Subject: Wheeled grasping platform, 40 a year

Hello,

We look after solar parks, and we build most of our field equipment ourselves. Our crews lose hours walking the rows to fetch tools, samples and debris. We want a wheeled mobile grasping platform: a battery vehicle with an arm and a gripper that finds things on the ground and brings them back. We need 40 a year.

To fit our vans it may be 950 mm long, 800 wide, 1,100 high with the arm folded, and 140 kg. It works on grass and on gravel with cut wire in it, through rain showers, on slopes up to 15°, at 1.2 m/s. It must turn round in a 1.2 m aisle, clear the ground by 70 mm and do two hours of mixed work on a charge.

The arm must carry 5 kg at its flange, tool included, at any reach. The gripper must take things up to 75 mm wide off the ground, 250 mm ahead of the vehicle. We own tools for ISO 9409-1-50-4-M6. The stop button must end all motion and leave the arm where it is, with the computer still running.

Supply is 24 V. It carries our standard kit: a lidar (98 mm across, 99 high, four M4 on a 76 mm circle), two satellite antennas (5/8-11 thread), two depth cameras (two M3, 45 mm apart) and a computer (200 x 224 x 125 mm, 220 W).

Our fitters repair everything with hand tools; nothing may have to go back to an outside maker. They lift the machine by its ends to work beneath.

Aim for 35,000 euros each without our kit, and 20,000 for all tooling. Our workshop turns, mills, cuts, folds and welds, prints plastics and builds electronics. Foundries, forges, moulders, extruders, gear cutters, heat treaters and coaters are within a day's drive.

Regards,
Field Equipment

**Design reasoning**

**Reaching past its own bumper**

The hard sentence in the brief is "off the ground, 250 mm ahead of the vehicle". It sets the arm's length and place, and the rest of the layout follows.

I choose 289 mm from shoulder to elbow and 351 mm from elbow to wrist. The shoulder axis stands 695 mm above the ground. With the gripper upright and its tips on the ground, the wrist is 256 mm high, 439 mm below the shoulder. The links then reach 466 mm forward, and the wrist's 76 mm offset makes it 542 mm. An arm in the middle of a vehicle that ends at 413 mm would reach only 129 mm past the bumper. So the arm goes on a pedestal 178 mm ahead of the middle, which gives 307 mm. Computer, screen and sensor tower go behind it, where they also balance it.

Turning round in a 1.2 m aisle rules out a steered axle, which needs room to swing its nose. I take four driven wheels on fixed axles, steered by driving the two sides differently. The tyres sweep a circle of about 965 mm. The price is scrubbing, and that sizes the drives. At the full 140 kg and a friction of 0.8, the turning moment is 1,373 N x 0.8 x 0.205 m = 225 N m. Four wheels at 302 mm from the centreline need 186 N each, or 26 N m on a 284 mm tyre. A 15° slope needs only 13 N m. A 350 W gearmotor with 30:1 gives 31 N m and 100 rpm, which is 1.49 m/s.

Scrubbing also loads the bearings: 275 N sideways at the tread is 39 N m on two 6005 bearings 24 mm apart, or 1.6 kN. The wheel's weight adds 0.5 kN at the outer one, which can bear about 6.5 kN standing. Because of the cut wire the tyres are solid. There is no suspension, so on rough ground two wheels may carry nearly everything for a moment.

**An arm that our fitters can open**

A bought arm would save most of the work, but its joints go back to their maker. So I build the arm from six joint modules in three sizes, two of each. Each has a frameless motor, a 100:1 strain wave reducer, a crossed roller bearing, a brake that closes without power, an encoder and a driver board, stacked along a hollow shaft. A planetary reducer is cheaper, but 5 arc minutes of play is 1.1 mm at 764 mm, and several joints add up.

The shoulder is the worst joint. Stretched out level, 5 kg at the flange gives 5 x 9.81 x 0.764 = 37 N m, and I estimate 25 to 26 for the arm itself, so 63 in all. The size 20 reducer is rated at 52 and peaks at 107. Its motor gives 0.85 N m, and needs 52 / (100 x 0.7) = 0.74 at the rated torque. The elbow needs about 34 N m against 31 rated and 70 at peak. Larger reducers would hold this for good, but a heavier elbow loads the shoulder further, and most lifts are short. So the full load at full stretch is for a limited time, watched by thermistors, which falls short of the brief.

For the links I compare structural shells with a frame under thin covers. With a frame, a cracked cover doesn't weaken the arm. The five frames are investment cast in A356 and treated to T6. Milling such curved channels from solid would turn most of the block into chips. Three of them are channels that a welded 1.9 mm lid closes to a box before heat treatment, because an open channel twists easily.

The ten covers and three end caps are sintered nylon, painted. Here the tooling limit decides: thirteen moulds at even 3,000 euros each would cost 39,000. At 40 sets a year printing needs none. For the same reason hull, body, pedestal and tower are laser-cut, folded and welded sheet metal, and the turned and milled parts need only simple jigs.

The gripper has two parallelogram fingers, driven by one nut on an M6 screw. They open to 85 mm and stay parallel. The screw locks itself, so a stop doesn't drop the load. At 500 N on the nut each pad presses with at least 500 x 16.6 / (2 x 56.8) = 73 N, before friction in the linkage. With rubber at 0.5, two pads hold 73 N; the 3.8 kg left after gripper and camera weighs 37 N.

**What the stop button may cut**

The computer and sensors branch off ahead of two contactors in series; wheels and arm lie behind them. Each contact of the button breaks one contactor and one relay. The relays feed a release line that alone lifts all ten brakes and enables the motor bridges, so no software is involved. The shoulder's brake holds 1.2 x 100 = 120 N m at the output, against 68 at the most, with the load out in the fingers. The elbow's holds 65 against 39, the wrist's 22 against 11, and each wheel's 1 x 30 = 30 against the slope's 13.

The battery is 25.6 V and 50 Ah, or 1,280 Wh. It lies low between the axles on a belly plate, and comes out downward with the power tray, whose connector parts by itself. A hatch from above would need the body off. The price is that the machine must be lifted for this, so it is charged in place.

Inside the arm, power and bus leads run from board to board through 8 mm bores. Gripper and wrist camera have cables outside, under two straps, with slack on the body's lid. Two 120 mm fans in the tower blow down over the computer to slots behind the body's slopes. Taking 250 W away at a rise of 10 K needs 250 / (1,206 x 10) = 0.021 m³/s, under 3 m/s through the slots. Foam seals the lid, and the belly plate has drains.

Assembly runs from the hull upward: axles and motors, power tray from below, bumpers, wheels, deck, pedestal, body, then the tower as a finished unit. Joint modules are built and tested on the bench, and the arm grows from its foot. Three driver boards lie behind snap-on caps, two behind covers, and the first is reached by unscrewing the foot.

**Against the brief**

- Size: met. 826 mm of 950 over the bumpers, 696 of 800 over the wheel nuts, 989 of 1,100 to the lidar's top, with the folded arm below that.
- Mass: 115 kg by estimate, against 140, but without the larger joints and thicker frame below; to be weighed with them.
- Speed: met, 1.49 m/s against 1.2. Turning: met, about 965 mm in a 1,200 aisle. Clearance: 79.6 mm under the belly's screw heads against 70, but on tyres without load. How far they give and wear has to be measured; if over 9.6 mm, they must be larger.
- 15° slope: met for drive torque when driving straight. Turning on the spot there may take 26 + 13 = 39 N m a wheel, over the rated 31 but under the motor's peak of 60. How long it may last must be worked out from the motor's heating before release. Grip on wet grass, which takes a friction of tan 15° = 0.27, is to be tested, as is cut wire round the axles. Tipping nose-down with the arm stretched out is to be tested.
- Two hours: about 310 W for computer and sensors, 50 W for the release line and 200 W for arm or wheels give 1,280 x 0.9 / 560 = 2.1 h. On a guessed load that is too close to show it: the draw must be measured on grass, and if it is over 576 W the battery must grow.
- Ground pick-up: met, 307 mm ahead against 250. Width of the work: met, 85 mm against 75.
- 5 kg at any reach: missed as a lasting load. Fully stretched, the arm holds 3.5 kg at the flange for good and 5 kg for as long as the thermistors allow. With 3.8 kg out in level fingers the shoulder needs about 68 N m, the elbow 39 and the wrist 11, over their rated 52, 31 and 10 but well under their peaks of 107, 70 and 30. Each of the three must go up a size: the wrist to the medium module, the elbow to the large one, and the shoulder to one still to be worked out with their weight.
- Flange, kit and 24 V: met, with four M6 on a 50 mm circle and the 63 mm register, four M4 on 76 for the lidar, 5/8-11 masts, camera holes 45 apart, the computer's full size and a 25.6 V battery.
- Stop: met by the circuit; to be tested on each machine.
- Rain: to be tested.
- Repair with hand tools: missed in part. The joints' boards, brakes and encoders come off with hex keys once the motor's and the brake's leads are unsoldered from the board. Motors and bearings are glued or pressed in and need the workshop. Plugs must replace the solder, with contacts that pass the brake's narrow slots one by one. Question to the buyer: may fitters swap a whole joint with hex keys, for the workshop to rebuild?
- Lifting by the ends: missed in part. I estimate that the bare end wall would yield at a spot beside each lower bumper post, with collapse at 2.5 to 3 times the weight. So a 4.76 mm plate is welded behind each upper and lower post. Wall and plate together bear (2.66² + 4.76²) / 2.66² = 4.2 times the bending there. Round the plates the wall is as thin as ever: what it bears at their edges has still to be worked out, and proved by an overload lift before release. Lift gently, and without a load. Two welded trestles come with each machine, 500 mm wide and 320 high, each built for the full 140 kg. They go under the floor before and behind the belly plate, reach from one hull side to the other, and must hold the machine before anyone reaches beneath. The tyres then hang 235 mm up, and the power tray with its belly plate is 198 high.
- Price and tooling: not costed. Parts, and tooling with the frames' wax moulds, must be priced against 35,000 and 20,000 euros before release. Printed covers, folded sheet and shared module sizes serve it.

Two more weak spots are mine. When the brakes stop the arm at full reach, the notch at the end of the upper arm's lid comes close to yield by my estimate, so every frame's hardness is checked after heat treatment, and must be 80 HB at least. A break would drop the arm, so the frame must also be thicker there, by a sum that counts the heavier joints and their stronger brakes. And software alone ends the arm's travel: with the outer cables on, the controller keeps it to about half a turn each way. The joints need fixed stops as well, which aren't in the model yet.

Still missing from the model below:

- Trestles, thicker frame, larger joints, joint stops: no release without them. Tipping is tested with the heavier arm.
- Plugs: needed before the series.

design.py (build123d, millimetres) builds the pieces and their assembly, and ends with product, the parts list, where each made piece names the folder of its shop programs. Part 1 of 5:

FILE: design.py
"""Wheeled mobile grasping platform: skid-steer chassis, six-axis arm, two-finger gripper and sensor tower. The front lies toward -x."""
import functools
import math
from collections import defaultdict, namedtuple

from build123d import *


# ---- Stock and threads
THIN, SHEET, HULL_T, HEAVY, PLATE = 1.52, 1.9, 2.66, 3.04, 4.76  # sheet gauges
CLEAR = {2: 2.4, 2.5: 2.9, 3: 3.4, 4: 4.5, 5: 5.5, 6: 6.6, 8: 9, 10: 11}  # clearance holes
CLINCH = {3: (4.2, 6.3, 1.5), 4: (5.4, 7.9, 2), 5: (6.4, 8.7, 2)}  # hole, body and height of a clinch nut
COUNTERBORE, COUNTERSINK = {2: (4.2, 2.3), 2.5: (4.8, 2.7)}, {2: 4.48}  # diameter and depth for a cap screw's head; the diameter of a countersunk one
SLIP_FIT, PRESS_FIT, SHAFT_FIT, WHEEL_SEAT_FIT = 0.02, -0.02, 0.01, -0.02  # an H7 bore, a pressed one, a k5 shaft and an N7 bore against their sizes
NIP = 0.03  # how much a clamp squeezes a bearing ring; its face is finished to the ring's measured width
SOCKET_PITCH = 1  # of the fine threads that sockets screw in by
PITCH = {2: 0.4, 2.5: 0.45, 3: 0.5, 4: 0.7, 5: 0.8, 6: 1, 8: 1.25, 10: 1.5}

# ---- Chassis
HULL_X, HULL_Y, FLOOR_X, FLOOR_Z, CHIN_Z, BROW_Z = 340, 250, 265, 85, 160, 262
DECK_X, DECK_Z, DECK_T = 283, 300, 9.5
SILL_Z, SILL_W = DECK_Z - DECK_T, 28
RIB_PITCH, GROOVE_W, GROOVE_DEPTH, GROOVE_X, GROOVES = 30, 13, 3, (-274, -98), 16  # the grooves end before the body
DECK_SCREW_Y, DECK_SCREW_X, BODY_SCREW_X = 236, (-255, -150), (-40, 103, 246)
DECK_PORTS, DECK_PORT_D, PORT_LAND = [(120, -195), (120, 195), (-178, 15)], 40, 30  # cable ways; the grooves stop PORT_LAND from their middles
COVER_X, COVER_Z, COVER_LIP, COVER_GAP = 344, 266, 14, 2.5
COVER_WING = [(290, 238), (226, 262)]
COVER_SCREWS = [(310, 264), (274, 277)]  # clear of the tyres
LAMP_Y, LAMP_L, LAMP_W, LAMP_PITCH, STOP_Y = 98, 104, 42, 92, -214
POD_Y, POD_H, POD_W = (42, 156), (24, 9), 60  # the head lamps' pods rise toward the notch that the planar lidar looks out of
TRIM = [(0, 112), (140, 175), (140, 229), (0, 166)]
TRIM_SCREWS = [(-122, 194), (122, 194)]
BUMPER_D, BUMPER_WALL, BUMPER_X, BUMPER_Z, BUMPER_R = 18, 1.5, 404, 208, 36
BUMPER_MIDDLE, BUMPER_WING, BUMPER_SWEEP = 120, 90, 15
POST_D, POST_Y, POST_COPE = 15, 100, 5.5
BACKING = (90, 40)  # height and width of the plate behind an upper and a lower post

# ---- Wheels: z runs outward from the hull's side
AXLE_X, TYRE_D, TYRE_W, TYRE_Z, TREAD_BLOCKS = 205, 284, 80, 52, 36
TYRE_STRETCH = 5  # how much smaller the bore of a tyre is than its seat
RIM_D, BEAD_D, RIM_BORE, RIM_Z, RIM_LIP, RIM_STEP = 215, 202, 192, (18, 88), 5, 3
SPOKE = [(15, 3), (38, 3), (76, 19), (77, 29), (100, 40), (100, 36), (68, 0)]  # half of one: an arrow that points at the hub, and its rib to the barrel
SPOKE_GROOVE, GROOVE_CUT = [(70, 11), (55, 0), (70, -11)], (3.175, 2)
TYRE_HOLES, TYRE_HOLE = 36, (244, 11)  # through the sidewalls: their circle and size
STUD_PCD, HUB_D, HUB_BOSS, HUB_Z, HUB_END = 98, 122, 56, (56, 66), 94
RIM_LEVELS = (RIM_Z[1] - 4, RIM_Z[1] - 8, HUB_Z[1] + 10, HUB_Z[1])  # the spokes' face, the barrel's step, and the two faces of the dish
AXLE_D, AXLE_BEARING, BEARING_Z, AXLE_END = 25, (25, 47, 12), (9, 33), 76
CARRIER_D, CARRIER_FLANGE, CARRIER_PCD, CARRIER_L = 60, 104, 88, 54
HUB_BORE, HUB_KEYWAY, KEY, KEY_Z = 22, 2.8, (6, 6, 22), 61  # DIN 6885
DRIVE_SHAFT, DRIVE_KEY, DRIVE_KEYWAY, DRIVE_L = 14, 5, (9.3, 26), 200

# ---- Inside the hull
BATTERY, BATTERY_COVER_Z = (200, 300, 140), 55
BATTERY_COVER, BATTERY_LEADS = (19, 60, 34), {"plus": (-15, 8), "charging": (0, 6), "minus": (15, 8)}  # over its terminals; each lead's y from the cover's middle, and its diameter
BELLY, BELLY_WINDOW, GUARD_T = (298, 424), (250, 388), 2  # the plate that battery and power tray come out on, their way through the floor, and the rubber on its edge
BELLY_SCREWS = [(x, y) for x in (-137, 137) for y in (-165, -55, 55, 165)]
DRAINS, DRAIN_D = [(x, y) for x in (-115, 115) for y in (-110, 110)], 6
TRAY_X, TRAY_Y, TRAY_Z, TRAY_FOOT, TRAY_STOP, PAD_Y, PAD_T = 106, 156, 236, 28, 48, 112, 12.7
SIDE_PAD, SIDE_PAD_Z = (80, 25, 6.35), 204  # they fill the 4 between the battery and each wall of the tray, and take up a pack that is 2 over or under its size
TRAY_SCREWS = [(x, y) for x in (-75, 75) for y in (-172, 172)]
CONTROLLER, CONTROLLER_AT, CONTROLLER_HOLES, STANDOFF_H = (100, 90), (-40, 0), (90, 80), 8
CONTROLLER_PLUGS = {"supply": (36, 30), "coils": (36, 14.75), "stop": (36, -1), "feedback": (36, -14), "host": (36, -26), "precharge": (24, -26), "bus": (-42, 20), "head lamps": (-42, 0), "tail lamps": (-42, -18),
                    "release": (-30, 38)}
Unit = namedtuple("Unit", "x y length width height pitch rows")  # a cased unit: screw feet pitch apart, in one or two rows
TRAY_UNITS = {"Contactor": Unit(54, 40, 44, 44, 42, 58, 1), "Precharge relay": Unit(28, -40, 24, 28, 24, 42, 1), "Precharge resistor": Unit(90, 77, 18, 50, 16, 62, 1), "Brake chopper": Unit(60, -116, 70, 36, 34, 48, 1),
              "Computer converter": Unit(-45, 95, 90, 70, 32, 84, 1), "Sensor converter": Unit(-45, -95, 74, 60, 30, 74, 1)}
ON_TRAY = [*TRAY_UNITS.items(), ("Contactor", TRAY_UNITS["Contactor"]._replace(y=114))]
BATTERY_PLUG, PLUG_NOSE = Unit(60, -40, 26, 56, (SILL_Z - TRAY_Z) / 2, 70, 1), (16, 46, 10)  # on the tray; its socket hangs under the deck
WHEEL_DRIVER = Unit(0, 0, 72, 130, 36, 144, 2)
DECK_UNITS = {"Computer": Unit(170, 0, 200, 224, 125, 240, 2), "Arm controller": Unit(0, 105, 110, 194, 70, 210, 2)}
LID_UNITS, LID_UNIT_Y, LID_UNIT_W, LID_UNIT_H, LID_UNIT_PITCH = {"Satellite receiver": (-32, 28), "Network switch": (73, 100), "Radio router": (178, 90)}, -148, 70, 26, 60  # x and length of what hangs under the lid
SWITCH_Y, PANEL_THREAD = 215, 22
FUSE_BOXES, FUSE_BOX, FUSE_BOX_PITCH = {"Supply fuses": -150, "Drive fuses": 150}, (42, 54, 28), 70  # in the rear wall, where a hand reaches them through the bumper
MAIN_FUSE_Y = -96  # in the rear chin, under the bumper and inside the wheels' outline

# ---- Pedestal and planar lidar
PEDESTAL_X, PEDESTAL_Z, PEDESTAL_Y = (-259, -96), 422, 140
PEDESTAL_CREASE, PEDESTAL_HEEL, PEDESTAL_FOOT, PEDESTAL_FACET = (158, 390), 124, 70, 21
PEDESTAL_SCREWS = [(x, y) for x in (-222, -178, -134) for y in (-90, 90)]
ARM_X, TOP_PLATE, TOP_T, PEDESTAL_WINDOW = -178, (146, 254), 6.35, (124, 204)
TOP_SCREWS = [(ARM_X + x, y) for x in (-55, 0, 55) for y in (-116, 116)]
VISOR_Z, VISOR_L, VISOR_W = (316, 430), 80, 74
SCANNER_X, SCANNER, SCANNER_PITCH = -311, (50, 46, 42, 34), 36
VISOR_SCREWS = [(y, z) for y in (-28, 28) for z in (378, 408)]
SCANNER_PORT, SCANNER_PLUG, SCANNER_SEAM = (0, 345), (14, 12), 14

# ---- Body
BODY_X, BODY_Y, BODY_Z = (-70, 300), 232, 455
CREASE_X, CREASE_Y, CREASE_Z, LEDGE_Y, LEDGE_CUT = (-92, 326), 255, 372, 294, 20
SKIRT_X, WALL_Y, WALL_FOOT = (-88, 278), 224, 23
BODY_WINDOW, TAPE, SPACER = ((-48, 278), 184), (6, 3), (11, 4.3, 2)  # the lid lies on spacers at its screws, and squeezes foam tape round the window by a third
LID_SEAT = BODY_Z + SPACER[2]
LID_Z = LID_SEAT + SHEET
LID_SCREWS = [(x, s * y) for x, y in ((-42, 212), (78, 212), (-60, 160), (-60, 55), (290, 65)) for s in (-1, 1)]
COUPLING, COUPLING_AT = (15, 76), (-6, -8, -42)  # in the arm's signal cable: diameter and length; x, y and heading
LID_PORT, LID_GROMMET = (246, 0, 50, 200), (-22, 160)  # ways for the air and the cables
VENT_AT, VENT, VENT_PITCH, VENTS = (170, 412), (44, 5), 12, 18  # the fans blow down the tower and over the computer to these outlets in the walls, behind the slopes
Grommet = namedtuple("Grommet", "hole wall leads")  # leads: x, y and diameter of each cable that it grips
GROMMETS = {"Lid grommet": Grommet(25, SHEET, [(5, 0, 6), (0, -5, 5), (-5, 3, 3.5), (-5, -3, 3.5)]), "Aerial grommet": Grommet(25, SHEET, [(x, 0, 3) for x in (-5, 0, 5)]),
            "Antenna grommet": Grommet(10, THIN, [(0, 0, 3)]), "Sensor grommet": Grommet(14, HEAVY, [(0, 0, 4)]), "Deck grommet": Grommet(DECK_PORT_D, DECK_T, [(0, 0, 33)])}
AERIAL_X, FAT_AERIAL_X, AERIAL_Y, AERIAL_H = (-27, 270), 120, -277, 86
AERIAL_PORT = (FAT_AERIAL_X, DECK_Z + 45)

# ---- Tower
TOWER_FOOT, TOWER_NECK, TOWER_Z = (201, 299, 192), (152, 250, 181), 788  # front x, rear x, half width
TOWER_CHAMFER, TOWER_FLANGE, BACK_Y = (22, 18), 24, 142
HEAD_TOP, HEAD_Z = (150, 255, 132), 885
TOWER_SCREWS = [(x, y) for x in (212, 249, 286) for y in (-200, 200)]
HEAD_SCREWS = [(x, y) for x in (190, 228) for y in (-166, 166)]
HATCH, HATCH_Z, FAN_Y, FAN, FAN_PITCH = (304, 172), 640, 67, 120, 105
HATCH_SCREWS = [(x, y) for x in (-144, 144) for y in (-76, 0, 76)]
SCREEN, SCREEN_Z, SCREEN_PITCH = (290, 190), 650, (274, 174)
BACK_SCREWS = [(x, y) for x in (-152, 152) for y in (-165, -25, 115)]
LIDAR_X, LIDAR_D, LIDAR_STACK, LIDAR_SEAT, LIDAR_PCD, LIDAR_GROOVES = 205, 98, (22, 65, 12), 104, 76, (8, 14)
NICHE, NICHE_Z, NICHE_DEPTH, CAMERA_TILT, CAMERA_REACH = (200, 46), 846, 22, 12, 13
CAMERA, CAMERA_PITCH = (90, 25, 25), 45  # depth camera: two M3 threads 45 apart
MAST_X, MAST_Y, MAST_Z, MAST_L, MAST_D, ANTENNA_D = 230, 243, 715, 86, 20, 112
STAY_X, STAY_Z, STAY_SHELF = (224, 270), (497, 535), (62, 46)
STAY_SCREWS = [(236, 512), (258, 512)]
STRUT_W, STRUT_Z, STRUT_SCREW, ANTENNA_PORT = 30, (640, 668), (MAST_X, 652), (220, 735)  # behind the stay
ANTENNA_THREAD = (15.875, 2.309)  # 5/8-11 UNC

# ---- Arm. Each link has x forward, y to the left and z up when all joints are at zero.
SHOULDER_Z, UPPER_ARM, ELBOW_OFFSET, FOREARM, WRIST_OFFSET, FLANGE_Z = 267, (53.5, 284.5), 77.5, 342.5, 76, 97
POSE, GRIP_POSE = (-38, -100.5, -6, 22, 85, 35), 15
LIMITS = ((-360, 360), (-118, 120), (-225, 11), (-360, 360), (-97, 180), (-360, 360))
FOOT_D, FOOT_T, FOOT_BORE, FOOT_PCD, FOOT_SOCKETS, FOOT_SOCKET_Z = 126, 9, 76, 110, (160, 200), 30
FOOT_DOWEL, FOOT_DOWELS = 5, (36, 180)
J1_Z, J2_Y, J3_Y, J4_Z, J5_Y, TOOL_T = 150, 52, 16, 172.5, 6, 17  # where the output faces lie
BANDS = ((91, 44), (88, 28), (78, 26), (78, 32), (69, 17), (69, 28))  # diameter and length of the grey bands
BAND_SCREW_ANGLE, BAND_SCREW_Z, BAND_SCREW_SINK = 68, -14, 0.2  # two screws through each of the four large bands
TOOL_D, TOOL_PCD, TOOL_PILOT, TOOL_DOWEL = 63, 50, 31.5, 6  # ISO 9409-1-50-4-M6
SHELL_WALL, SEAM, WRIST_TOP, WRIST_BLEND, BOSS_D, BOSS_L = 2, 0.2, 22, 13, 9, 8
LAP, LAP_T = 2.5, 0.9  # the right shell's lip reaches under the left one's edge, with sealant between them
CAPS, CAP_SEAT, CAP_H, CAP_WALL = {"Shoulder": 78, "Upper arm": 70, "Forearm": 63}, 2, 7.5, 1.5  # end caps: their diameters, and how far behind a driver board they sit
COLLAR_WALL, COLLAR_RIM, CAP_TONGUE, CAP_BARB, BARB_ROOM = 3, 6, 1, 0.5, 0.25  # the sealant under a cap takes up the room behind its barbs

# Joint modules: z is the output's direction, and 0 its face
HEAD_H, CLAMP_T, CLAMP_SPIGOT, SHIELD_T, FLANGE_T, RING_T, DISC_T = 6, 1.9, 3, 4, 7, 8, 8
TUBE_D, TUBE_BORE, SHAFT_D, SHAFT_BORE, SHAFT_FLAT, ROTOR_BEARING = 10, 8, 15, 11, 6.8, (15, 24, 5)
ROTOR_BALLS = (17.9, 19.5, 2.4)  # the inner ring's land, the balls' circle and their size
NOSE_D, NOSE_L, TUBE_SEAL, TAIL_BEARING = 13, 3.5, (10, 17, 3), (10, 15, 3)
BRAKE_L, BRAKE_PILOT, BRAKE_SPIGOT, STACK_PCD, BOARD_D, BOARD_BORE, BOARD_T = 10, 29, 0.8, 34, 44, 9, 1.6
ENCODER_L, ENCODER_RING, RING_Z = 6.6, (27, 2.9), (-3, -6.3)  # the rotor's ring and the output's, from the brake's rear face
READER_D, READER_W, READER_PITCH, READER_PLAY, BRAKE_DOWEL_L = 42, 21, 14, 0.3, 16
TAIL_H, TAIL_WEB, TAIL_HUB, TAIL_FOOT, HEAT_LAND, GAP_PAD_T = 4, 1.2, 18, 5.5, (7, 15.5, 13), 0.5  # the land under the bridges: from x, to x, width
TAIL_WALL, TAIL_CORNER = ENCODER_L + BRAKE_SPIGOT, 1.7  # its wall's height, from the brake's face to the web, and the radius in its windows
RETAINER_D, RETAINER_PCD, FRONT_BEARING_Z, SHIELD_BOSS = 35.6, 29.5, -1.5, (27, 8)  # the boss's diameter, and its end behind the shield's face
WINDING, STACK_ANGLE, LEAD_ANGLE, DOWEL_D, DOWEL_ANGLE, WAVE_WASHER = 3.5, 90, 30, 3, 45, (23.6, 20.6, 0.7)  # the washer is 1.5 high when free
# On the driver board, whose x points to the motor's leads
PHASE_X, PHASE_PITCH, LEAD_NOTCH = 18.9, 4.3, (15.5, 19)  # where the tail plate's notch begins, and its width
BRAKE_SCREWS, TAIL_SCREWS = (17.5, (45, 165, 285)), (18.25, (80, 150, 317))  # radius and angles
LIGHT_LEADS = {"brake": ((16.2, -7.9), (18.9, -7.6)), "thermistor": ((16.2, 7.9), (18.9, 7.6))}
BOARD_PLUGS = {"plus": (16.2, 113), "bus in": (16.6, 153), "bus out": (16.6, 207), "minus": (16.2, 247), "encoder": (17, 208)}  # radius and angle
ENCODER_SOCKET = (7, 6.4, 4.6)  # the room that it takes under the board


class Module:
    """The sizes of one joint module, which follow from its reducer, output bearing and motor."""

    def __init__(self, name, reducer, boss, bearing, output, motor, brake, torque, screws, grams):
        self.name, self.rated, self.peak, self.grams = name, *torque, grams
        self.frame, self.spline, self.spline_w, self.spline_pcd, self.spline_screws, self.teeth_d, self.cup_l = reducer
        self.boss_d, self.boss_bore, self.boss_pcd, self.boss_screws, self.boss_m, self.boss_l = boss
        self.bore, self.bearing_w = bearing
        self.head_d, self.output_pcd, self.output_m = output
        self.stator_d, self.stack, self.gap_d, self.rotor_bore, self.motor_torque, self.lead_d = motor
        self.brake_d, self.brake_torque = brake
        self.tie_l, self.mount_l, self.mount_step = screws
        self.d, self.pcd, self.can_d, self.disc_d = self.spline + 13, self.spline + 6.5, self.spline - 4, self.spline - 2
        self.race_d, self.dowel_r = (self.bore + self.spline) / 2, self.head_d / 2 - 4
        self.bearing_z = -HEAD_H - self.bearing_w
        self.cup_z = self.bearing_z - CLAMP_T
        self.gear_z = self.cup_z - self.cup_l
        self.split_z = self.gear_z - SHIELD_T / 2
        self.seat_z = self.split_z - FLANGE_T
        self.stack_z = self.gear_z - 9 - self.stack
        self.floor_z = self.stack_z - WINDING - 0.5
        self.back_z = self.floor_z - 3.5
        self.brake_z = self.back_z - BRAKE_L
        self.tail_z = self.brake_z - ENCODER_L
        self.board_z = self.tail_z - TAIL_H
        self.nose_z = self.gear_z + self.spline_w - 0.5
        self.lead_x = (self.stator_d + self.gap_d) // 2 / 2 - 0.25  # under the middle of the winding


LARGE = Module("L", (20, 70, 7.5, 62, 12, 51, 29), (32, 16, 24, 8, 5, 16), (45, 10), (54, 37, 5), (60, 18, 42, 33, 0.85, 2.7), (58, 1.2), (52, 107), (50, 60, 30), (105, 45, 90, 150, 215, 75, 140))
MEDIUM = Module("M", (17, 60, 6.5, 54, 12, 43, 26.5), (27.2, 10, 19, 6, 5, 16), (35, 10), (44, 28, 4), (50, 14, 35, 26, 0.42, 2.7), (50, 0.65), (31, 70), (50, 55, 60), (70, 33, 50, 130, 115, 45, 95))
SMALL = Module("S", (14, 50, 6, 44, 6, 35, 23.5), (25, 10, 18, 6, 4, 14), (34, 8), (39, 25, 3), (40, 12, 27, 19, 0.15, 1.6), (44, 0.22), (10, 30), (45, 50, 60), (45, 20, 27, 55, 65, 22, 55))
MODULES = (LARGE, LARGE, MEDIUM, MEDIUM, SMALL, SMALL)

# Each module's place on the link before it, and its output's place on the link after it
ACROSS, DOWN = Rot(X=-90), Rot(X=180)
SEATS = (Pos(Z=J1_Z), Pos(Y=J2_Y) * ACROSS, Pos(UPPER_ARM[0], J3_Y, UPPER_ARM[1]) * ACROSS, Pos(ELBOW_OFFSET, 0, -J4_Z) * DOWN, Pos(Y=J5_Y) * ACROSS, Pos(WRIST_OFFSET, 0, TOOL_T - FLANGE_Z) * DOWN)
HUBS = (Pos(Z=J1_Z - SHOULDER_Z), Pos(Y=J2_Y) * ACROSS, Pos(Y=J3_Y) * ACROSS, Pos(Z=FOREARM - J4_Z) * DOWN, Pos(Y=J5_Y) * ACROSS, Pos())
OUTPUT_TURNS, ACCESS_D = (Rot(Z=30), *[Pos()] * 5), 9.5  # the first output's screws stand before and behind the shoulder's web, the two behind under holes in its sleeve

# Skins. A row is one section: its right-hand point, its left-hand point, its half width, and its lean about Y.
SHOULDER_SKIN = [(0, -45.5, -116, 0, 45.5, -116, 45.5, 0), (0, -47, -90, 0, 44, -92, 45.5, 0), (0, -51, -50, 0, 36, -68, 45.5, 0), (0, -56, -8, 0, 27, -56, 46, 0), (0, -52, 30, 0, 23, -50, 46, 0),
                 (0, -22, 45, 0, 22, -46.5, 45, 0), (0, 4, 44.5, 0, 22.5, -45, 44.5, 0), (0, 23.7, 44, 0, 23.7, -44, 44, 0)]
UPPER_ARM_SKIN = [(0, 53, 44, 0, 53, -44, 44, 0), (0, 54.5, 45, 0, 84, -40, 43, 0), (0, 55.5, 47, 0, 112, -18, 43, 0), (0, 55, 53, 0, 124, 24, 43, 0), (0, 44, 70, 0, 121, 84, 44, 0), (0, 2, 90, 0, 100, 140, 47, 0),
                  (0, -34, 120, 0, 50, 168, 43, 0), (3, -52, 178, 3, 22, 196, 39, 6), (18, -72, 234, 17, -2, 226, 39, 24), (46, -86, 282, 28, -11, 246, 41, 35), (70, -72, 310, 30, -13, 250, 41, 35),
                  (76.5, -40, 317.5, 30.5, -12, 251.5, 39.5, 35), (75.9, -10.3, 316.4, 31.1, -10.3, 252.6, 39, 35)]
ELBOW_SKIN = [(27.6, 17, -27.6, -27.6, 17, 27.6, 39, 135), (28, 18.5, -28, -26, 44, 26, 38, 135), (29, 19, -29, -13, 72, 13, 38, 135), (33, 17, -33, 16, 85, -16, 38, 135), (50, -4, -44, 60, 78, -52, 41, 140),
              (73, -30, -70, 80, 57, -90, 42, 160), (77.5, -39, -108, 77.5, 42, -118, 39.5, 178), (77.5, -39, -140.2, 77.5, 39, -140.2, 39, 180)]
FOREARM_SKIN = [(0, -39, 169, 0, 39, 169, 39, 180), (0, -42, 154, 0, 34, 148, 39, 180), (0, -56, 136, 0, 10, 124, 37, 180), (0, -74, 108, 0, -28, 107, 33, 180), (0, -81, 76, 0, -39, 78, 30, 180), (0, -84, 40, 0, -31, 52, 32, 180),
                (0, -87, 2, 0, -18, 39, 36, 180), (0, -80, -28, 0, -14, 36, 37, 180), (0, -44, -35.5, 0, -12.5, 35, 35, 180), (0, -11.3, -34.5, 0, -11.3, 34.5, 34.5, 180)]
WRIST_SKIN = [(34.5, 4, 0, -34.5, 4, 0, 34.5, 90), (36, 5, 0, -32, 30, 0, 35, 90), (39, 4, 0, -15, 50, 0, 35, 90), (43, 0, -2, 20, 55, -1, 32, 90), (52, -10, -5, 52, 43, -4, 26, 90), (70, -20, -6, 80, 24, -6, 23, 90)]

# Cast frames. A row is one section of the channel: z, x of its middle, y of its back, width, depth. Bosses for the shell screws: x, z, y of the right-hand face.
FRAME_WALL, FRAME_WEB, SLEEVES, CRADLES = 5, 6, {"Shoulder": 15, "Upper arm": 13, "Forearm": 16}, {"Elbow": 30, "Wrist": 27}
SHOULDER_CHANNEL = [(-112, 0, -10.8, 58, 28), (-88, 0, -10.8, 62, 37), (-52, 0, -10.8, 62, 25), (-22, 0, -10.8, 62, 6.9)]
SHOULDER_RIB, SHOULDER_RIB_X, SHOULDER_PLINTH = [(-8, -112), (-27, -112), (-31, -88), (-31, -50), (-26, -20), (-8, -20)], 23, 82  # behind the web: y and z, and the inner face
SHOULDER_GUSSET = [(26, -20), (26, -76), (29, -76), (38, -8)]  # from each rib into the side of ring and sleeve: x and z
UPPER_ARM_CHANNEL = [(8, 0, 68, 64, 18), (59, 0, 68, 55, 39), (150, 0, -16, 46, 52), (195, 5, -41, 46, 37), (232, 23, -56, 52, 27), (252, 37, -58.4, 64, 21), (292, 48, -58.4, 54, 21)]
NECK_D, CUP_NOTCH = 116, (24, 16, 8)  # the upper arm's channel is solid within this circle round the elbow's seat; the harness leaves its cup by a notch: width, length, depth
CUP_FILL, CUP_FILL_AT = (54, 10, 14), 22  # fills the sharp corners between that cup and the channel's walls
ELBOW_CHANNEL = [(0, 4, 27, 48, 21), (-10, 12, 27, 52, 26), (-40, 42, 27, 52, 26), (-66, 68, 22, 52, 31), (-86, 77.5, 19, 48, 21), (-112, 77.5, 19, 40, 9)]
FOREARM_CHANNEL = [(168, 0, -25, 44, 36), (142, 0, -34, 42, 34), (112, 0, -61, 38, 23.5), (78, 0, -70.5, 36, 20.5), (56, 0, -69, 38, 25), (37, 0, -66.4, 42, 22.4), (19, 0, -66.4, 42, 22.4)]
WRIST_CHANNEL = [(-18, 39, 14, 48, 8), (16.5, 39, 14, 48, 8)]
LIDS = {"Upper arm": (UPPER_ARM_CHANNEL, (25, 243)), "Elbow": (ELBOW_CHANNEL[1:2] + ELBOW_CHANNEL[3:], (-18, -82)), "Forearm": (FOREARM_CHANNEL[:-2] + FOREARM_CHANNEL[-1:], (128, 34))}  # between which heights a lid closes the channel
SHELL_BOSSES = {"Shoulder": [(0, -76, -11.8), (0, -52, -11.8)], "Upper arm": [(0, 74, 52), (0, 138, -7), (9, 204, -46)], "Elbow": [(40, -38, 26), (56, -54, 23)], "Forearm": [(0, 136, -41), (0, 66, -71)],
                "Wrist": [(45, 11, 14), (102.5, -1, -2)]}
FRAME_PORTS = {"Upper arm": (19, 226, 16), "Forearm": (0, 49, 11)}  # where the harness crosses a web: x, z, diameter
STRAPS = {"Upper arm": (0.71, 0.009, -1, 0.5), "Forearm": (0.53, 0.017, 1, 0.95)}  # each cable strap: its place and half width as shares of the skin, and the side and share of it where its eye stands

# ---- Gripper: z runs along the tool from the camera plate, x the way the fingers open
PLATE_T, CAMERA_OFFSET = 6.35, 72
GRIP_D, GRIP_L, GRIP_FLOOR, GRIP_BORE, GRIP_PCD, PALM_T = 75, 40, 6, 62, 68.5, 5
OUTER_PIVOT, INNER_PIVOT, LINK_L, LINK_ANGLE, KNUCKLE_BEND = Vector(30.5, 58), Vector(12.5, 64.5), 57, 41, Vector(62, 55)
LEVER_L, LEVER_ANGLE, PIN_D = 18, 23, 4
KNUCKLE_W, FORK_W, FINGER_W, CHEEK_Y, LINK_W = 18, 10, 9.5, (9.2, 14), 39
OPENING, PAD, TIP_T, TIP_Z, TIP_SCREW_Z = 85, (22, 38, 2), 7, 115, (122, 131)
SERVO_D, SERVO_L, SERVO_PCD, LEAD_SCREW, NUT = 44, 24, 37, 6, (35, 10)
SLIDER, SLIDER_PLAY, EAR_W, LINK_THROAT = (10, 27, 20), 0.05, 28, 21  # the nut's slider runs in slots of both cheeks: its width, span and length
NUT_SLOT = (OUTER_PIVOT.X - LEVER_L - 0.5, PIN_D + 0.1)  # for each lever's pin: the middle of its round end, and its width
LINK_WAY = Vector(0, LINK_L).rotate(Axis.Z, -LINK_ANGLE)
LEVER_WAY = Vector(-LEVER_L, 0).rotate(Axis.Z, -LEVER_ANGLE)
LEVER_PIN = OUTER_PIVOT + LEVER_WAY
GRIP_SWING = LINK_ANGLE - math.degrees(math.asin((LINK_WAY.X - OPENING / 2) / LINK_L))
NUT_OPEN, NUT_Z, NUT_SHUT = [(OUTER_PIVOT + LEVER_WAY.rotate(Axis.Z, swing)).Y for swing in (0, GRIP_POSE, GRIP_SWING)]
STOP_PIN, EAR_Z = Vector(9.5, NUT_OPEN + NUT[1] / 2 + PIN_D / 2), math.floor(NUT_OPEN - NUT[1] / 2 + SLIDER[2])

UP = (Align.CENTER, Align.CENTER, Align.MIN)
CENTRE = (0, 0, 200)  # a point inside the hull


# ================================================================ Features that many pieces share
def turned(*corners, mode=Mode.ADD):
    """Revolves a half section about Z. A corner: diameter, z, and its chamfer if it has one."""
    points, outline = [Vector(c[0] / 2, c[1]) for c in corners], []
    for k, (point, corner) in enumerate(zip(points, corners)):
        beside = (points[k - 1], points[(k + 1) % len(points)])
        outline += [point + (other - point).normalized() * corner[2] for other in beside] if len(corner) > 2 else [point]
    with BuildSketch(Plane.XZ, mode=Mode.PRIVATE) as section:
        with BuildLine():
            Polyline(outline, close=True)
        make_face()
    revolve(section.sketch, Axis.Z, mode=mode)


def ring(outer, inner, z0, z1, mode=Mode.ADD):
    turned((inner, z0), (outer, z0), (outer, z1), (inner, z1), mode=mode)


def circle_of(pcd, count, start=0, z=0):
    """Places on a bolt circle."""
    return [Rot(Z=start + 360 * k / count) * Pos(pcd / 2, 0, z) for k in range(count)]


def holes(places, d, depth):
    """Holes that go depth deep from each place, along its -z."""
    with Locations(*places):
        Cylinder(d / 2, depth, align=(Align.CENTER, Align.CENTER, Align.MAX), mode=Mode.SUBTRACT)


def reamed(place, d, depth):
    """A blind hole that ends in the point of its drill."""
    holes([place], d, depth)
    with Locations(place * Pos(Z=-depth) * DOWN):
        Cone(d / 2, 0, 0.3 * d, align=UP, mode=Mode.SUBTRACT)


def counterbored(places, d, depth):
    """Holes for cap screws whose heads lie under the face."""
    holes(places, CLEAR[d], depth)
    holes(places, *COUNTERBORE[d])


def pierce(places, d, t=10):
    """Holes through a sheet that lies within t of each place."""
    holes([place * Pos(Z=t) for place in places], d, 2 * t)


def spots(points, plane=Plane.XY, z=0):
    return [plane.location * Pos(*point[:2], z) for point in points]


def slab(plane, outline, thickness, radius=0, mode=Mode.ADD):
    """Extrudes a polygon from a plane."""
    with BuildSketch(plane, mode=Mode.PRIVATE) as sketch:
        with BuildLine():
            Polyline(outline, close=True)
        make_face()
        if radius:
            fillet(sketch.vertices(), radius)
    extrude(sketch.sketch, amount=thickness, dir=plane.z_dir, mode=mode)


def block(plane, length, width, thickness, radius=0, mode=Mode.ADD):
    slab(plane, [(-length / 2, -width / 2), (length / 2, -width / 2), (length / 2, width / 2), (-length / 2, width / 2)], thickness, radius, mode)


def window(plane, length, width, radius=4):
    block(plane.offset(-8), length, width, 16, radius, Mode.SUBTRACT)


def mirrored(points):
    return [(x, -y, z) for x, y, z in points]


def across(*points):
    """The facet that reaches from these points to their mirror images."""
    return [*points, *mirrored(points[::-1])]


def sloped(low, high, z, way):
    """The plane through two (x, z) points, with its origin at height z, its y up the slope, and its normal toward way * x."""
    rise = Vector(high[0] - low[0], 0, high[1] - low[1])
    side = Vector(0, way, 0)
    return Plane(Vector(low[0], 0, low[1]) + rise * ((z - low[1]) / rise.Z), side, side.cross(rise))


def folded(t, inside, *facets, relief=0, short=0):
    """Sheet metal from the outlines of its outer faces. The metal lies on the side of the first facet where inside is. Each further facet is bent
    from the first one that shares an edge with it, at an inner radius of t; other shared edges are open seams.
    relief: how far each bend stops before its corners; short: how far the free edges are set back."""
    facets, bends = [[Vector(p) for p in facet] for facet in facets], []
    edges = lambda facet: list(zip(facet, facet[1:] + facet[:1]))
    normal = lambda facet: sum((a.cross(b) for a, b in edges(facet)), Vector()).normalized()
    if normal(facets[0]).dot(Vector(inside) - facets[0][0]) > 0:
        facets[0].reverse()
    for k in range(1, len(facets)):
        parent, a, b = next((i, a, b) for i in range(k) for a, b in edges(facets[i]) if {(a, b), (b, a)} & set(edges(facets[k])))
        if (a, b) in edges(facets[k]):
            facets[k].reverse()
        bends.append((parent, k, a, b))
    normals, flats, solids = [normal(facet) for facet in facets], [], []
    for k, facet in enumerate(facets):
        lines = []
        for a, b in edges(facet):
            way, back = (b - a).normalized(), short
            for other in (i for i in range(len(facets)) if (b, a) in edges(facets[i])):
                half = math.tan(math.radians(normals[k].get_angle(normals[other])) / 2)
                convex = normals[k].cross(normals[other]).dot(way) > 0
                back = (1 + convex) * t * half if any({k, other} == {i, j} for i, j, _, _ in bends) else convex * t * half + 0.2
            lines.append((a + normals[k].cross(way) * back, way))
        flats.append([p + u * ((q - p).cross(v).dot(normals[k]) / u.cross(v).dot(normals[k])) for (p, u), (q, v) in zip(lines[-1:] + lines, lines)])
        solids.append(Solid.extrude(Face(Wire.make_polygon(flats[k])), normals[k] * -t))
    for i, k, a, b in bends:
        way, n, m = (b - a).normalized(), edges(facets[i]).index((a, b)), edges(facets[k]).index((b, a))
        (p, q), (r, s) = edges(flats[i])[n], edges(flats[k])[m]
        start, end = p + way * (max(0, (s - p).dot(way)) + relief), q + way * (min(0, (r - q).dot(way)) - relief)
        convex = normals[i].cross(normals[k]).dot(way) > 0
        strip = Face(Wire.make_polygon([start, end, end - normals[i] * t, start - normals[i] * t]))
        solids.append(Solid.revolve(strip, normals[i].get_angle(normals[k]), Axis(start + normals[i] * (-2 * t if convex else t), way if convex else -way)))
    add(solids[0].fuse(*solids[1:], tol=1e-4))


def flowing(rows, shares):
    """Rows at these shares of the way, on curves that pass through the given rows and never overshoot them."""
    steps = [math.dist(a[:3], b[:3]) + math.dist(a[3:6], b[3:6]) for a, b in zip(rows, rows[1:])]
    rates = [[(v - u) / h for u, v in zip(a, b)] for a, b, h in zip(rows, rows[1:], steps)]
    slopes = [rates[0], *([2 * p * q / (p + q) if p * q > 0 else 0 for p, q in zip(a, b)] for a, b in zip(rates, rates[1:])), rates[-1]]
    out = []
    for share in shares:
        s, k = share * sum(steps), 0
        while k < len(steps) - 1 and s > steps[k]:
            s, k = s - steps[k], k + 1
        t, h = s / steps[k], steps[k]
        out.append([(1 + 2 * t) * (1 - t) ** 2 * a + t * (1 - t) ** 2 * h * p + t * t * (3 - 2 * t) * b + t * t * (t - 1) * h * q for a, b, p, q in zip(rows[k], rows[k + 1], slopes[k], slopes[k + 1])])
    return out


SKIN_SHARES = [0.35 * (1 - math.cos(math.pi * k / 36)) + 0.3 * k / 36 for k in range(37)]  # sections lie closer toward the ends


def arcs(rows, depth, side, shares=SKIN_SHARES, around=12):
    """The left (1) or right (-1) half of each elliptical section of a skin, depth under it."""
    grid, normals, edges = [], [], []
    for row in flowing(rows, shares):
        right, left, half, lean = Vector(row[:3]), Vector(row[3:6]), row[6], math.radians(row[7])
        deep, wide = (left - right) / 2, Vector(math.cos(lean), 0, -math.sin(lean))
        normals.append(wide.cross(deep).normalized())
        wide = deep.cross(normals[-1]).normalized() * half
        grid.append([right + deep + wide * math.cos(t) + deep * math.sin(t) for t in (2 * math.pi * k / around for k in range(around))])
    for i, loop in enumerate(grid):
        along = [normals[i] if i in (0, len(grid) - 1) else grid[i + 1][k] - grid[i - 1][k] for k in range(around)]
        points = [loop[k] + along[k].cross(loop[(k + 1) % around] - loop[k - 1]).normalized() * depth for k in range(around)]
        ends = [(points[k + side] - points[k - side]) * (math.pi / 6) for k in (0, around // 2)]
        edges.append(Edge.make_spline([points[side * k] for k in range(around // 2 + 1)], ends, parameters=list(range(around // 2 + 1)), scale=False))
    return edges


def skin_layer(rows, side, outer, inner):
    """One half of a skin, between two depths."""
    return Solid.make_loft([Wire([a, Edge.make_line(a @ 1, b @ 1), b, Edge.make_line(b @ 0, a @ 0)]) for a, b in zip(arcs(rows, outer, side), arcs(rows, inner, side))])


def half_shell(rows, side):
    """The left (1) half of a skin with a rebate along both edges, or the right (-1) half with the lips that lie in them."""
    depth, reach = (LAP_T, LAP + SEAM) if side > 0 else (SHELL_WALL - LAP_T, LAP)
    short = lambda arc, by: arc.trim(by / arc.length, 1 - by / arc.length)
    sections = []
    for outer, inner, step, under in zip(arcs(rows, 0, side), arcs(rows, SHELL_WALL, side), arcs(rows, depth, 1), arcs(rows, SHELL_WALL, 1)):
        root, tip, heel = short(step, SEAM) if side > 0 else step, short(step, reach), short(under, reach)
        outer, inner = (short(outer, SEAM), heel) if side > 0 else (outer, inner)
        ends = [[arc @ end for arc in (outer, root, tip, heel, *[inner] * (side < 0))] for end in (0, 1)]
        lines = lambda points: [Edge.make_line(a, b) for a, b in zip(points, points[1:])]
        sections.append(Wire([outer, *lines(ends[1]), inner, *lines(ends[0][::-1])]))
    return Solid.make_loft(sections)


def under_skin(rows, depth, **more):
    """The solid that lies depth under a skin."""
    return Solid.make_loft([Wire([a, b.trim(0.5, 1), b.trim(0, 0.5)]) for a, b in zip(arcs(rows, depth, 1, **more), arcs(rows, depth, -1, **more))])


# ================================================================ Standard parts
def hex_socket(top, key, depth):
    with BuildSketch(Plane.XY.offset(top), mode=Mode.PRIVATE) as socket:
        RegularPolygon(key / 2, 6, major_radius=False)
    extrude(socket.sketch, amount=-depth, mode=Mode.SUBTRACT)


def make_cap_screw(d, length):
    head, key = {2: (3.8, 1.5), 2.5: (4.5, 2), 3: (5.5, 2.5), 4: (7, 3), 5: (8.5, 4), 6: (10, 5), 8: (13, 6)}[d]
    with BuildPart() as screw:
        turned((0, -length), (d, -length, 0.1 * d), (d, 0), (head, 0), (head, d, 0.1 * d), (0, d))
        hex_socket(d, key, 0.55 * d)
    return screw.part


def make_button_screw(d, length):
    head, high, key = {3: (5.7, 1.65, 2), 4: (7.6, 2.2, 2.5), 5: (9.5, 2.75, 3)}[d]
    with BuildPart() as screw:
        turned((0, -length), (d, -length, 0.1 * d), (d, 0), (head, 0), (head, 0.15 * high), (0.85 * head, 0.55 * high), (0.5 * head, high), (0, high))
        hex_socket(high, key, 0.6 * high)
    return screw.part


def make_countersunk_screw(d, length):
    head = COUNTERSINK[d]
    with BuildPart() as screw:
        turned((0, -length), (d, -length, 0.1 * d), (d, (d - head) / 2), (head, 0), (0, 0))
        hex_socket(0, 0.65 * d, 0.4 * d)
    return screw.part


def make_tapping_screw(d, length):
    with BuildPart() as screw:
        turned((0, -length), (0.6, -length), (d, 2.3 - length), (d, 0), (5.5, 0), (5.5, 2.4, 1), (0, 2.4))
    return screw.part


def make_rod(d, length, start=0):
    with BuildPart() as rod:
        turned((0, start), (d, start, 0.08 * d), (d, start + length, 0.08 * d), (0, start + length))
    return rod.part


def make_nut(d, flats, high, dome=False):
    with BuildPart() as nut:
        with BuildSketch():
            RegularPolygon(flats / 2, 6, major_radius=False)
        extrude(amount=high)
        if dome:
            turned((0, high), (15.2, high), (15.2, 13), (13, 16.5), (8, 19.2), (0, 20))
        holes([Pos(Z=12 if dome else high)], d, 12 if dome else high)
    return nut.part


def make_lock_nut():
    with BuildPart() as nut:
        add(make_nut(4, 7, 3.2))
        turned((4, 3.2), (6.6, 3.2), (6.6, 5, 0.5), (4, 5))
    return nut.part


def make_key():
    wide, high, length = KEY
    with BuildPart() as key:
        with BuildSketch():
            SlotOverall(length, wide)
        extrude(amount=high)
    return key.part


def make_standoff():
    with BuildPart() as standoff:
        add(make_nut(3, 5.5, STANDOFF_H))
        turned((0, -5), (3, -5), (3, 1.5), (0, 1.5))
    return standoff.part


def make_clinch_nut(d):
    shank, body, high = CLINCH[d]
    with BuildPart() as nut:
        turned((d, -0.9), (shank, -0.9), (shank, 0), (body, 0), (body, high), (d, high))
    return nut.part


def make_cable_bush():
    with BuildPart() as bush:
        turned((TUBE_BORE, 1, 0.5), (TUBE_D + 3, 1), (TUBE_D + 3, 0), (TUBE_D, 0), (TUBE_D, -4.8, 0.4), (TUBE_BORE, -4.8))
    return bush.part


def make_grommet(name):
    """Its waist is squeezed in the hole. It is slit to each lead, so that it goes on cables that have their plugs; the slits are left out"""
    d, wall, leads = GROMMETS[name]
    with BuildPart() as grommet:
        turned((0, 2), (d + 4, 2, 0.8), (d + 4, 0), (d + 0.4, 0), (d + 0.4, -wall), (d + 3, -wall), (d, -wall - 2), (0, -wall - 2))
        for x, y, lead in leads:
            holes([Pos(x, y, 2)], lead, wall + 4)
    return grommet.part


# ================================================================ Hull
def axle_places():
    """Front left, rear left, front right, rear right."""
    return [Pos(x, side * HULL_Y, TYRE_D / 2) * Rot(X=-90 * side) for side in (-1, 1) for x in (-AXLE_X, AXLE_X)]


def on_side(points, y):
    """Places (x, z) on the left side, looking outward."""
    return spots(points, Plane.XZ.offset(y))


def both_ends(points):
    return [(s * x, z) for x, z in points for s in (-1, 1)]


def end_wall(way):
    """The inner face of the front (-1) or rear (1) wall, with its x upright."""
    return Plane((way * (HULL_X - HULL_T), 0, BUMPER_Z), (0, 0, 1), (-way, 0, 0))


def feet(unit, plane=Plane.XY, z=0):
    return spots([(unit.x + row * (unit.length / 2 - 10), unit.y + s * unit.pitch / 2) for row in ((0,), (-1, 1))[unit.rows - 1] for s in (-1, 1)], plane, z)


def post_holes(way):
    return spots([(z, y) for z in (-BUMPER_R, BUMPER_R) for y in (-POST_Y, POST_Y)], end_wall(way))


def backing_places(way):
    """With their notches toward the hull's sides."""
    return [end_wall(way).location * Rot(Z=turn) * Pos(0, POST_Y) for turn in (0, 180)]


def on_rear_wall(y):
    return Pos(HULL_X, y, BUMPER_Z) * Rot(Y=90)


def fuse_places():
    chin = Pos((FLOOR_X + HULL_X) / 2, MAIN_FUSE_Y, (FLOOR_Z + CHIN_Z) / 2) * Rot(Y=180 - math.degrees(math.atan2(CHIN_Z - FLOOR_Z, HULL_X - FLOOR_X)))
    return {**{name: on_rear_wall(y) for name, y in FUSE_BOXES.items()}, "Main fuse": chin}


def fuse_box_screws(y=0, z=0):
    return spots([(0, y - FUSE_BOX_PITCH / 2), (0, y + FUSE_BOX_PITCH / 2)], z=z)


def make_hull_pan():
    y = HULL_Y - HULL_T
    profile = [(FLOOR_X, y, FLOOR_Z), (HULL_X, y, CHIN_Z), (HULL_X, y, BROW_Z)]
    ends = [across((s * a[0], *a[1:]), (s * b[0], *b[1:])) for s in (-1, 1) for a, b in zip(profile, profile[1:])]
    with BuildPart() as pan:
        folded(HULL_T, CENTRE, across((-FLOOR_X, y, FLOOR_Z), profile[0]), *ends)
        window(Plane.XY.offset(FLOOR_Z), *BELLY_WINDOW, 5)
        pierce(spots(BELLY_SCREWS, z=FLOOR_Z), CLINCH[5][0])
        for way in (-1, 1):
            pierce(post_holes(way), CLEAR[8])
            pierce(feet(WHEEL_DRIVER, end_wall(way)), CLEAR[4])
        pierce([on_rear_wall(-SWITCH_Y), on_rear_wall(SWITCH_Y)], PANEL_THREAD + 0.4)  # main switch and charging socket
        for seat in fuse_places().values():
            window(Plane(seat), FUSE_BOX[0] + 1, FUSE_BOX[1] + 1)
            pierce([seat * place for place in fuse_box_screws()], CLINCH[4][0])
    return pan.part

def make_backing_plate():
    """Stiffens the end wall behind two bumper posts. Its notch clears the nut of a fuse box."""
    with BuildPart() as plate:
        block(Plane.XY, *BACKING, PLATE, 3)
        window(Plane((0, BACKING[1] / 2, 0)), 14, 22)
        pierce(spots([(-BUMPER_R, 0), (BUMPER_R, 0)]), CLEAR[8])
    return plate.part


def make_belly_edging():
    """Covers the cut edge of the floor's window, which the power tray's leads pass."""
    length, width = BELLY_WINDOW
    with BuildPart() as edging:
        block(Plane.XY, length, width, HULL_T, 5)
        block(Plane.XY.offset(HULL_T), length + 10, width + 10, GUARD_T, 10)
        window(Plane.XY, length - 2 * GUARD_T, width - 2 * GUARD_T, 3)
    return edging.part


def make_hull_side():
    half = [(DECK_X, SILL_Z), (HULL_X, BROW_Z), (HULL_X, CHIN_Z), (FLOOR_X, FLOOR_Z)]
    outline = [(x, -HULL_Y, z) for x, z in half + [(-x, z) for x, z in half[::-1]]]
    with BuildPart() as side:
        folded(HULL_T, CENTRE, outline, [outline[0], outline[-1], (-DECK_X, SILL_W - HULL_Y, SILL_Z), (DECK_X, SILL_W - HULL_Y, SILL_Z)])
        for axle in axle_places()[:2]:
            pierce([axle], CARRIER_D + 0.3)
            pierce([axle * place for place in circle_of(CARRIER_PCD, 4, 45)], CLEAR[6])
        pierce(on_side(both_ends(COVER_SCREWS) + TRIM_SCREWS, HULL_Y), CLINCH[4][0])
        pierce(spots(both_ends([(x, -DECK_SCREW_Y) for x in DECK_SCREW_X + BODY_SCREW_X]), z=SILL_Z), CLINCH[5][0], 4)
    return side.part


def deck_screws(xs, z):
    return spots([(x, y) for x in xs for y in (-DECK_SCREW_Y, DECK_SCREW_Y)], z=z)


def deck_grooves():
    """Where each groove starts and ends, and its y. One that would lead rain to a port stops short of it."""
    rows = [(k - (GROOVES - 1) / 2) * RIB_PITCH for k in range(GROOVES)]
    stops = {y: [GROOVE_X[0], *[x + s * PORT_LAND for x, port_y in DECK_PORTS if port_y == y and x < GROOVE_X[1] for s in (-1, 1)], GROOVE_X[1]] for y in rows}
    return [(start, end, y) for y, xs in stops.items() for start, end in zip(xs[::2], xs[1::2])]


def make_deck():
    with BuildPart() as deck:
        block(Plane.XY.offset(SILL_Z), 2 * DECK_X, 2 * HULL_Y, DECK_T)
        with BuildSketch(Plane.XY.offset(DECK_Z)):
            for start, end, y in deck_grooves():
                with Locations(((start + end) / 2, y)):
                    SlotOverall(end - start, GROOVE_W)
        extrude(amount=-GROOVE_DEPTH, mode=Mode.SUBTRACT)
        holes(deck_screws(DECK_SCREW_X + BODY_SCREW_X, DECK_Z), CLEAR[5], DECK_T)
        holes(spots(DECK_PORTS, z=DECK_Z), DECK_PORT_D, DECK_T)
        holes(spots(PEDESTAL_SCREWS, z=DECK_Z), 6, DECK_T)
        pierce([place for unit in DECK_UNITS.values() for place in feet(unit, z=DECK_Z)] + feet(BATTERY_PLUG, z=DECK_Z), 4)
    return deck.part


COVER_TOP = (DECK_X + COVER_GAP, DECK_Z - 1)
COVER_SLOPE = sloped((COVER_X, COVER_Z), COVER_TOP, (COVER_Z + COVER_TOP[1]) / 2, 1).location
STOP_PLACE = COVER_SLOPE * Pos(STOP_Y, -5)


POD_TILT = math.degrees(math.atan2(POD_H[0] - POD_H[1], POD_Y[1] - POD_Y[0]))
POD_LAMP = Pos(LAMP_Y, 0, POD_H[0] - (LAMP_Y - POD_Y[0]) * math.tan(math.radians(POD_TILT))) * Rot(Y=POD_TILT)


def pod_places():
    return [COVER_SLOPE * Rot(Z=angle) for angle in (180, 0)]


def lamp_planes(rear):
    """The tail lamps sit in their cover, the head lamps in its pods."""
    return [Plane(place * (Pos(LAMP_Y, 0) if rear else POD_LAMP)) for place in pod_places()]


def lamp_screws(plane, z=0):
    return spots([(-LAMP_PITCH / 2, 0), (LAMP_PITCH / 2, 0)], plane, z)


def make_end_cover(rear):
    """A yellow cover, as it sits at the rear."""
    y = HULL_Y + THIN
    top, nose = (COVER_TOP[0], y, COVER_TOP[1]), (COVER_X, y, COVER_Z)
    wing = [top, nose, *[(x, y, z) for x, z in COVER_WING]]
    with BuildPart() as cover:
        folded(THIN, CENTRE, across(top, nose), across(nose, (COVER_X, y - 6, COVER_Z - COVER_LIP)), wing, mirrored(wing))
        for plane in lamp_planes(rear=True):
            window(plane, LAMP_PITCH - (12 if rear else 4), LAMP_W - (10 if rear else 6))
        pierce(on_side(COVER_SCREWS, y) + on_side(COVER_SCREWS, -y), CLEAR[4])
        if rear:
            pierce([STOP_PLACE], PANEL_THREAD + 0.4)
            pierce([place for plane in lamp_planes(rear) for place in lamp_screws(plane)], CLINCH[3][0])
    return cover.part


def make_lamp_pod():
    """A wedge that is welded on the front cover's slope."""
    top, foot = [[(x, POD_W / 2, z) for x, z in zip(POD_Y, heights)] for heights in (POD_H, (0.2, 0.2))]
    side = [*top, *foot[::-1]]
    with BuildPart() as pod:
        folded(THIN, (LAMP_Y, 0, 0), across(*top), side, mirrored(side), *[across(a, b) for a, b in zip(top, foot)])
        window(Plane(POD_LAMP), LAMP_PITCH - 12, LAMP_W - 10)
        pierce(lamp_screws(Plane(POD_LAMP)), CLINCH[3][0], 4)
    return pod.part


def make_deck_seal():
    """As it sits: its stem is squeezed between the deck's end and the cover, and its head laps over both."""
    x, z, drop = DECK_X, DECK_Z, (COVER_TOP[1] - COVER_Z) / (COVER_X - COVER_TOP[0])
    stem, lip = COVER_GAP - 0.3, COVER_GAP + 3
    section = [(-1.8, 0), (0, 0), (0, -7), (stem, -7), (stem, -1), (COVER_GAP, -1), (lip, -1 - 3 * drop), (lip, 0.2 - 3 * drop), (1, 1.2), (-1.8, 1.2)]
    with BuildPart() as seal:
        slab(Plane.XZ.offset(-HULL_Y + HULL_T), [(x + dx, z + dz) for dx, dz in section], 2 * (HULL_Y - HULL_T))
    return seal.part


def make_skirt_seal():
    """Squeezed by a third under each of the body's skirts."""
    with BuildPart() as seal:
        block(Plane.XY, TAPE[0], 2 * WALL_Y, TAPE[1])
    return seal.part


def make_side_trim():
    with BuildPart() as trim:
        slab(Plane.XZ.offset(HULL_Y), TRIM + [(-x, z) for x, z in TRIM[2:0:-1]], THIN, 3)
        pierce(on_side(TRIM_SCREWS, HULL_Y), CLEAR[4])
    return trim.part


def make_lamp_case():
    with BuildPart() as case:
        block(Plane.XY, LAMP_L, LAMP_W, 2.5, 3)
        block(Plane.XY, LAMP_PITCH - 13, LAMP_W - 11, -20, 4)
        block(Plane.XY.offset(1), LAMP_PITCH - 16, LAMP_W - 14, 2, 6, Mode.SUBTRACT)
        holes(lamp_screws(Plane.XY, 2.5), CLEAR[3], 2.5)
    return case.part


def make_lamp_lens():
    with BuildPart() as lens:
        block(Plane.XY.offset(1), LAMP_PITCH - 16, LAMP_W - 14, 2, 6)
        with Locations((-19, 0, 2), (19, 0, 2)):
            Cone(12, 7, 4, align=UP)
    return lens.part


def make_bumper_bow():
    """Half of a bumper's loop; y runs outward from its middle."""
    sweep_back, tangent = math.radians(BUMPER_SWEEP), BUMPER_R * math.tan(math.radians(BUMPER_SWEEP / 2))
    way, knee = Vector(-math.sin(sweep_back), math.cos(sweep_back)), Vector(0, BUMPER_MIDDLE)
    with BuildPart() as bow:
        with BuildLine() as path:
            for z in (Vector(0, 0, BUMPER_R), Vector(0, 0, -BUMPER_R)):
                Line(z, knee - Vector(0, tangent) + z)
                TangentArc(knee - Vector(0, tangent) + z, knee + way * tangent + z, tangent=(0, 1, 0))
                Line(knee + way * tangent + z, knee + way * BUMPER_WING + z)
            ThreePointArc(knee + way * BUMPER_WING + z, knee + way * (BUMPER_WING + BUMPER_R), knee + way * BUMPER_WING - z)
        with BuildSketch(Plane((0, 0, BUMPER_R), z_dir=(0, 1, 0))):
            Circle(BUMPER_D / 2)
            Circle(BUMPER_D / 2 - BUMPER_WALL, mode=Mode.SUBTRACT)
        sweep(path=path.wire())
    return bow.part


def make_bumper_post():
    reach = BUMPER_X - HULL_X
    with BuildPart() as post:
        turned((0, 0), (POST_D, 0, 0.5), (POST_D, reach - POST_COPE), (0, reach - POST_COPE))
        add(barrel(Pos(Z=reach) * ACROSS, BUMPER_D, 0, -POST_D, POST_D), mode=Mode.SUBTRACT)
        holes([DOWN], 8, 18)
    return post.part


# ================================================================ Wheels and their drives
def make_axle_carrier():
    outer, wide = AXLE_BEARING[1] + WHEEL_SEAT_FIT, AXLE_BEARING[2]
    with BuildPart() as carrier:
        turned((outer, -2.5, 0.6), (CARRIER_D, -2.5, 0.5), (CARRIER_D, 0), (CARRIER_FLANGE, 0, 0.5), (CARRIER_FLANGE, 10, 1), (CARRIER_D, 10, 2), (CARRIER_D, CARRIER_L, 1), (outer, CARRIER_L, 0.8),
               (outer, BEARING_Z[1]), (outer - 6, BEARING_Z[1]), (outer - 6, BEARING_Z[0] + wide), (outer, BEARING_Z[0] + wide))
        holes(circle_of(CARRIER_PCD, 4, 45, 10), CLEAR[6], 10)
    return carrier.part


def key_seat():
    return Plane((HUB_BORE / 2 - 3.5, 0, KEY_Z), (0, 0, 1), (1, 0, 0))


def make_axle():
    shoulder, start = BEARING_Z[1] + AXLE_BEARING[2] - 0.5, BEARING_Z[0] - 4
    seat = AXLE_D + SHAFT_FIT
    with BuildPart() as axle:
        turned((DRIVE_SHAFT, start, 0.5), (AXLE_D + 6, start, 0.5), (AXLE_D + 6, BEARING_Z[0]), (seat, BEARING_Z[0]), (seat, shoulder, 0.6), (HUB_BORE - 0.04, shoulder), (HUB_BORE - 0.04, AXLE_END, 0.8),
               (0, AXLE_END), (0, start + 32), (DRIVE_SHAFT, start + 32))
        block(Plane((DRIVE_KEYWAY[0] / 2, 0, start)), DRIVE_KEYWAY[0], DRIVE_KEY, DRIVE_KEYWAY[1], mode=Mode.SUBTRACT)
        with BuildSketch(key_seat()):
            SlotOverall(KEY[2], KEY[0])
        extrude(amount=KEY[1], mode=Mode.SUBTRACT)
        holes([Pos(Z=AXLE_END)], 8, 22)
    return axle.part


def make_bearing_spacer():
    length = BEARING_Z[1] - BEARING_Z[0] - AXLE_BEARING[2]
    with BuildPart() as spacer:
        turned((AXLE_D + 0.1, 0, 0.3), (AXLE_D + 6, 0, 0.3), (AXLE_D + 6, length, 0.3), (AXLE_D + 0.1, length, 0.3))
    return spacer.part


def make_wheel_hub():
    nose, floor = BEARING_Z[1] + AXLE_BEARING[2], AXLE_END + 1
    with BuildPart() as hub:
        turned((HUB_BORE, nose, 0.5), (35, nose, 1.8), (35, HUB_Z[0]), (HUB_D, HUB_Z[0], 1), (HUB_D, HUB_Z[1], 1), (HUB_BOSS - 0.1, HUB_Z[1]), (HUB_BOSS - 0.1, HUB_END, 0.8), (HUB_BOSS - 9, HUB_END, 0.8),
               (HUB_BOSS - 9, floor), (HUB_BORE, floor))
        block(Plane((HUB_BORE / 2, 0, nose)), 2 * HUB_KEYWAY, KEY[0], floor - nose, mode=Mode.SUBTRACT)
        holes(circle_of(STUD_PCD, 4, 0, HUB_Z[1]), 10, HUB_Z[1] - HUB_Z[0])
    return hub.part


def make_axle_washer():
    with BuildPart() as washer:
        ring(34, CLEAR[8], 0, PLATE)
    return washer.part


def make_rim_blank():
    (inner, outer), dish, face = RIM_Z, HUB_Z[1], RIM_LEVELS[0]
    with BuildPart() as blank:
        turned((RIM_BORE, inner, 1), (RIM_D, inner, 1), (RIM_D, inner + RIM_LIP), (BEAD_D, inner + RIM_LIP), (BEAD_D, outer - RIM_LIP), (RIM_D, outer - RIM_LIP), (RIM_D, outer, 1.5), (RIM_BORE + 6, outer),
               (RIM_BORE, face), (HUB_BOSS, face, 0.8), (HUB_BOSS, dish, 0.8), (RIM_BORE, dish))
    return blank.part


def rim_openings(level):
    """What lies between the spokes at one of the barrel's steps; at the last, the windows."""
    spoke = SPOKE + [(x, -y) for x, y in SPOKE[-2::-1]]
    with BuildSketch(mode=Mode.PRIVATE) as openings:
        Circle(RIM_BORE / 2 - 1 - level * RIM_STEP)
        Circle(HUB_D / 2 + 4 if level == 2 else 18, mode=Mode.SUBTRACT)
        with PolarLocations(0, 4, 45):
            Polygon(*spoke, align=None, mode=Mode.SUBTRACT)
        fillet([v for v in openings.vertices() if math.hypot(v.X, v.Y) > HUB_BOSS / 2], 3.5)
    return openings.sketch


def spoke_grooves():
    return [[Vector(point).rotate(Axis.Z, angle) for point in SPOKE_GROOVE] for angle in range(45, 360, 90)]
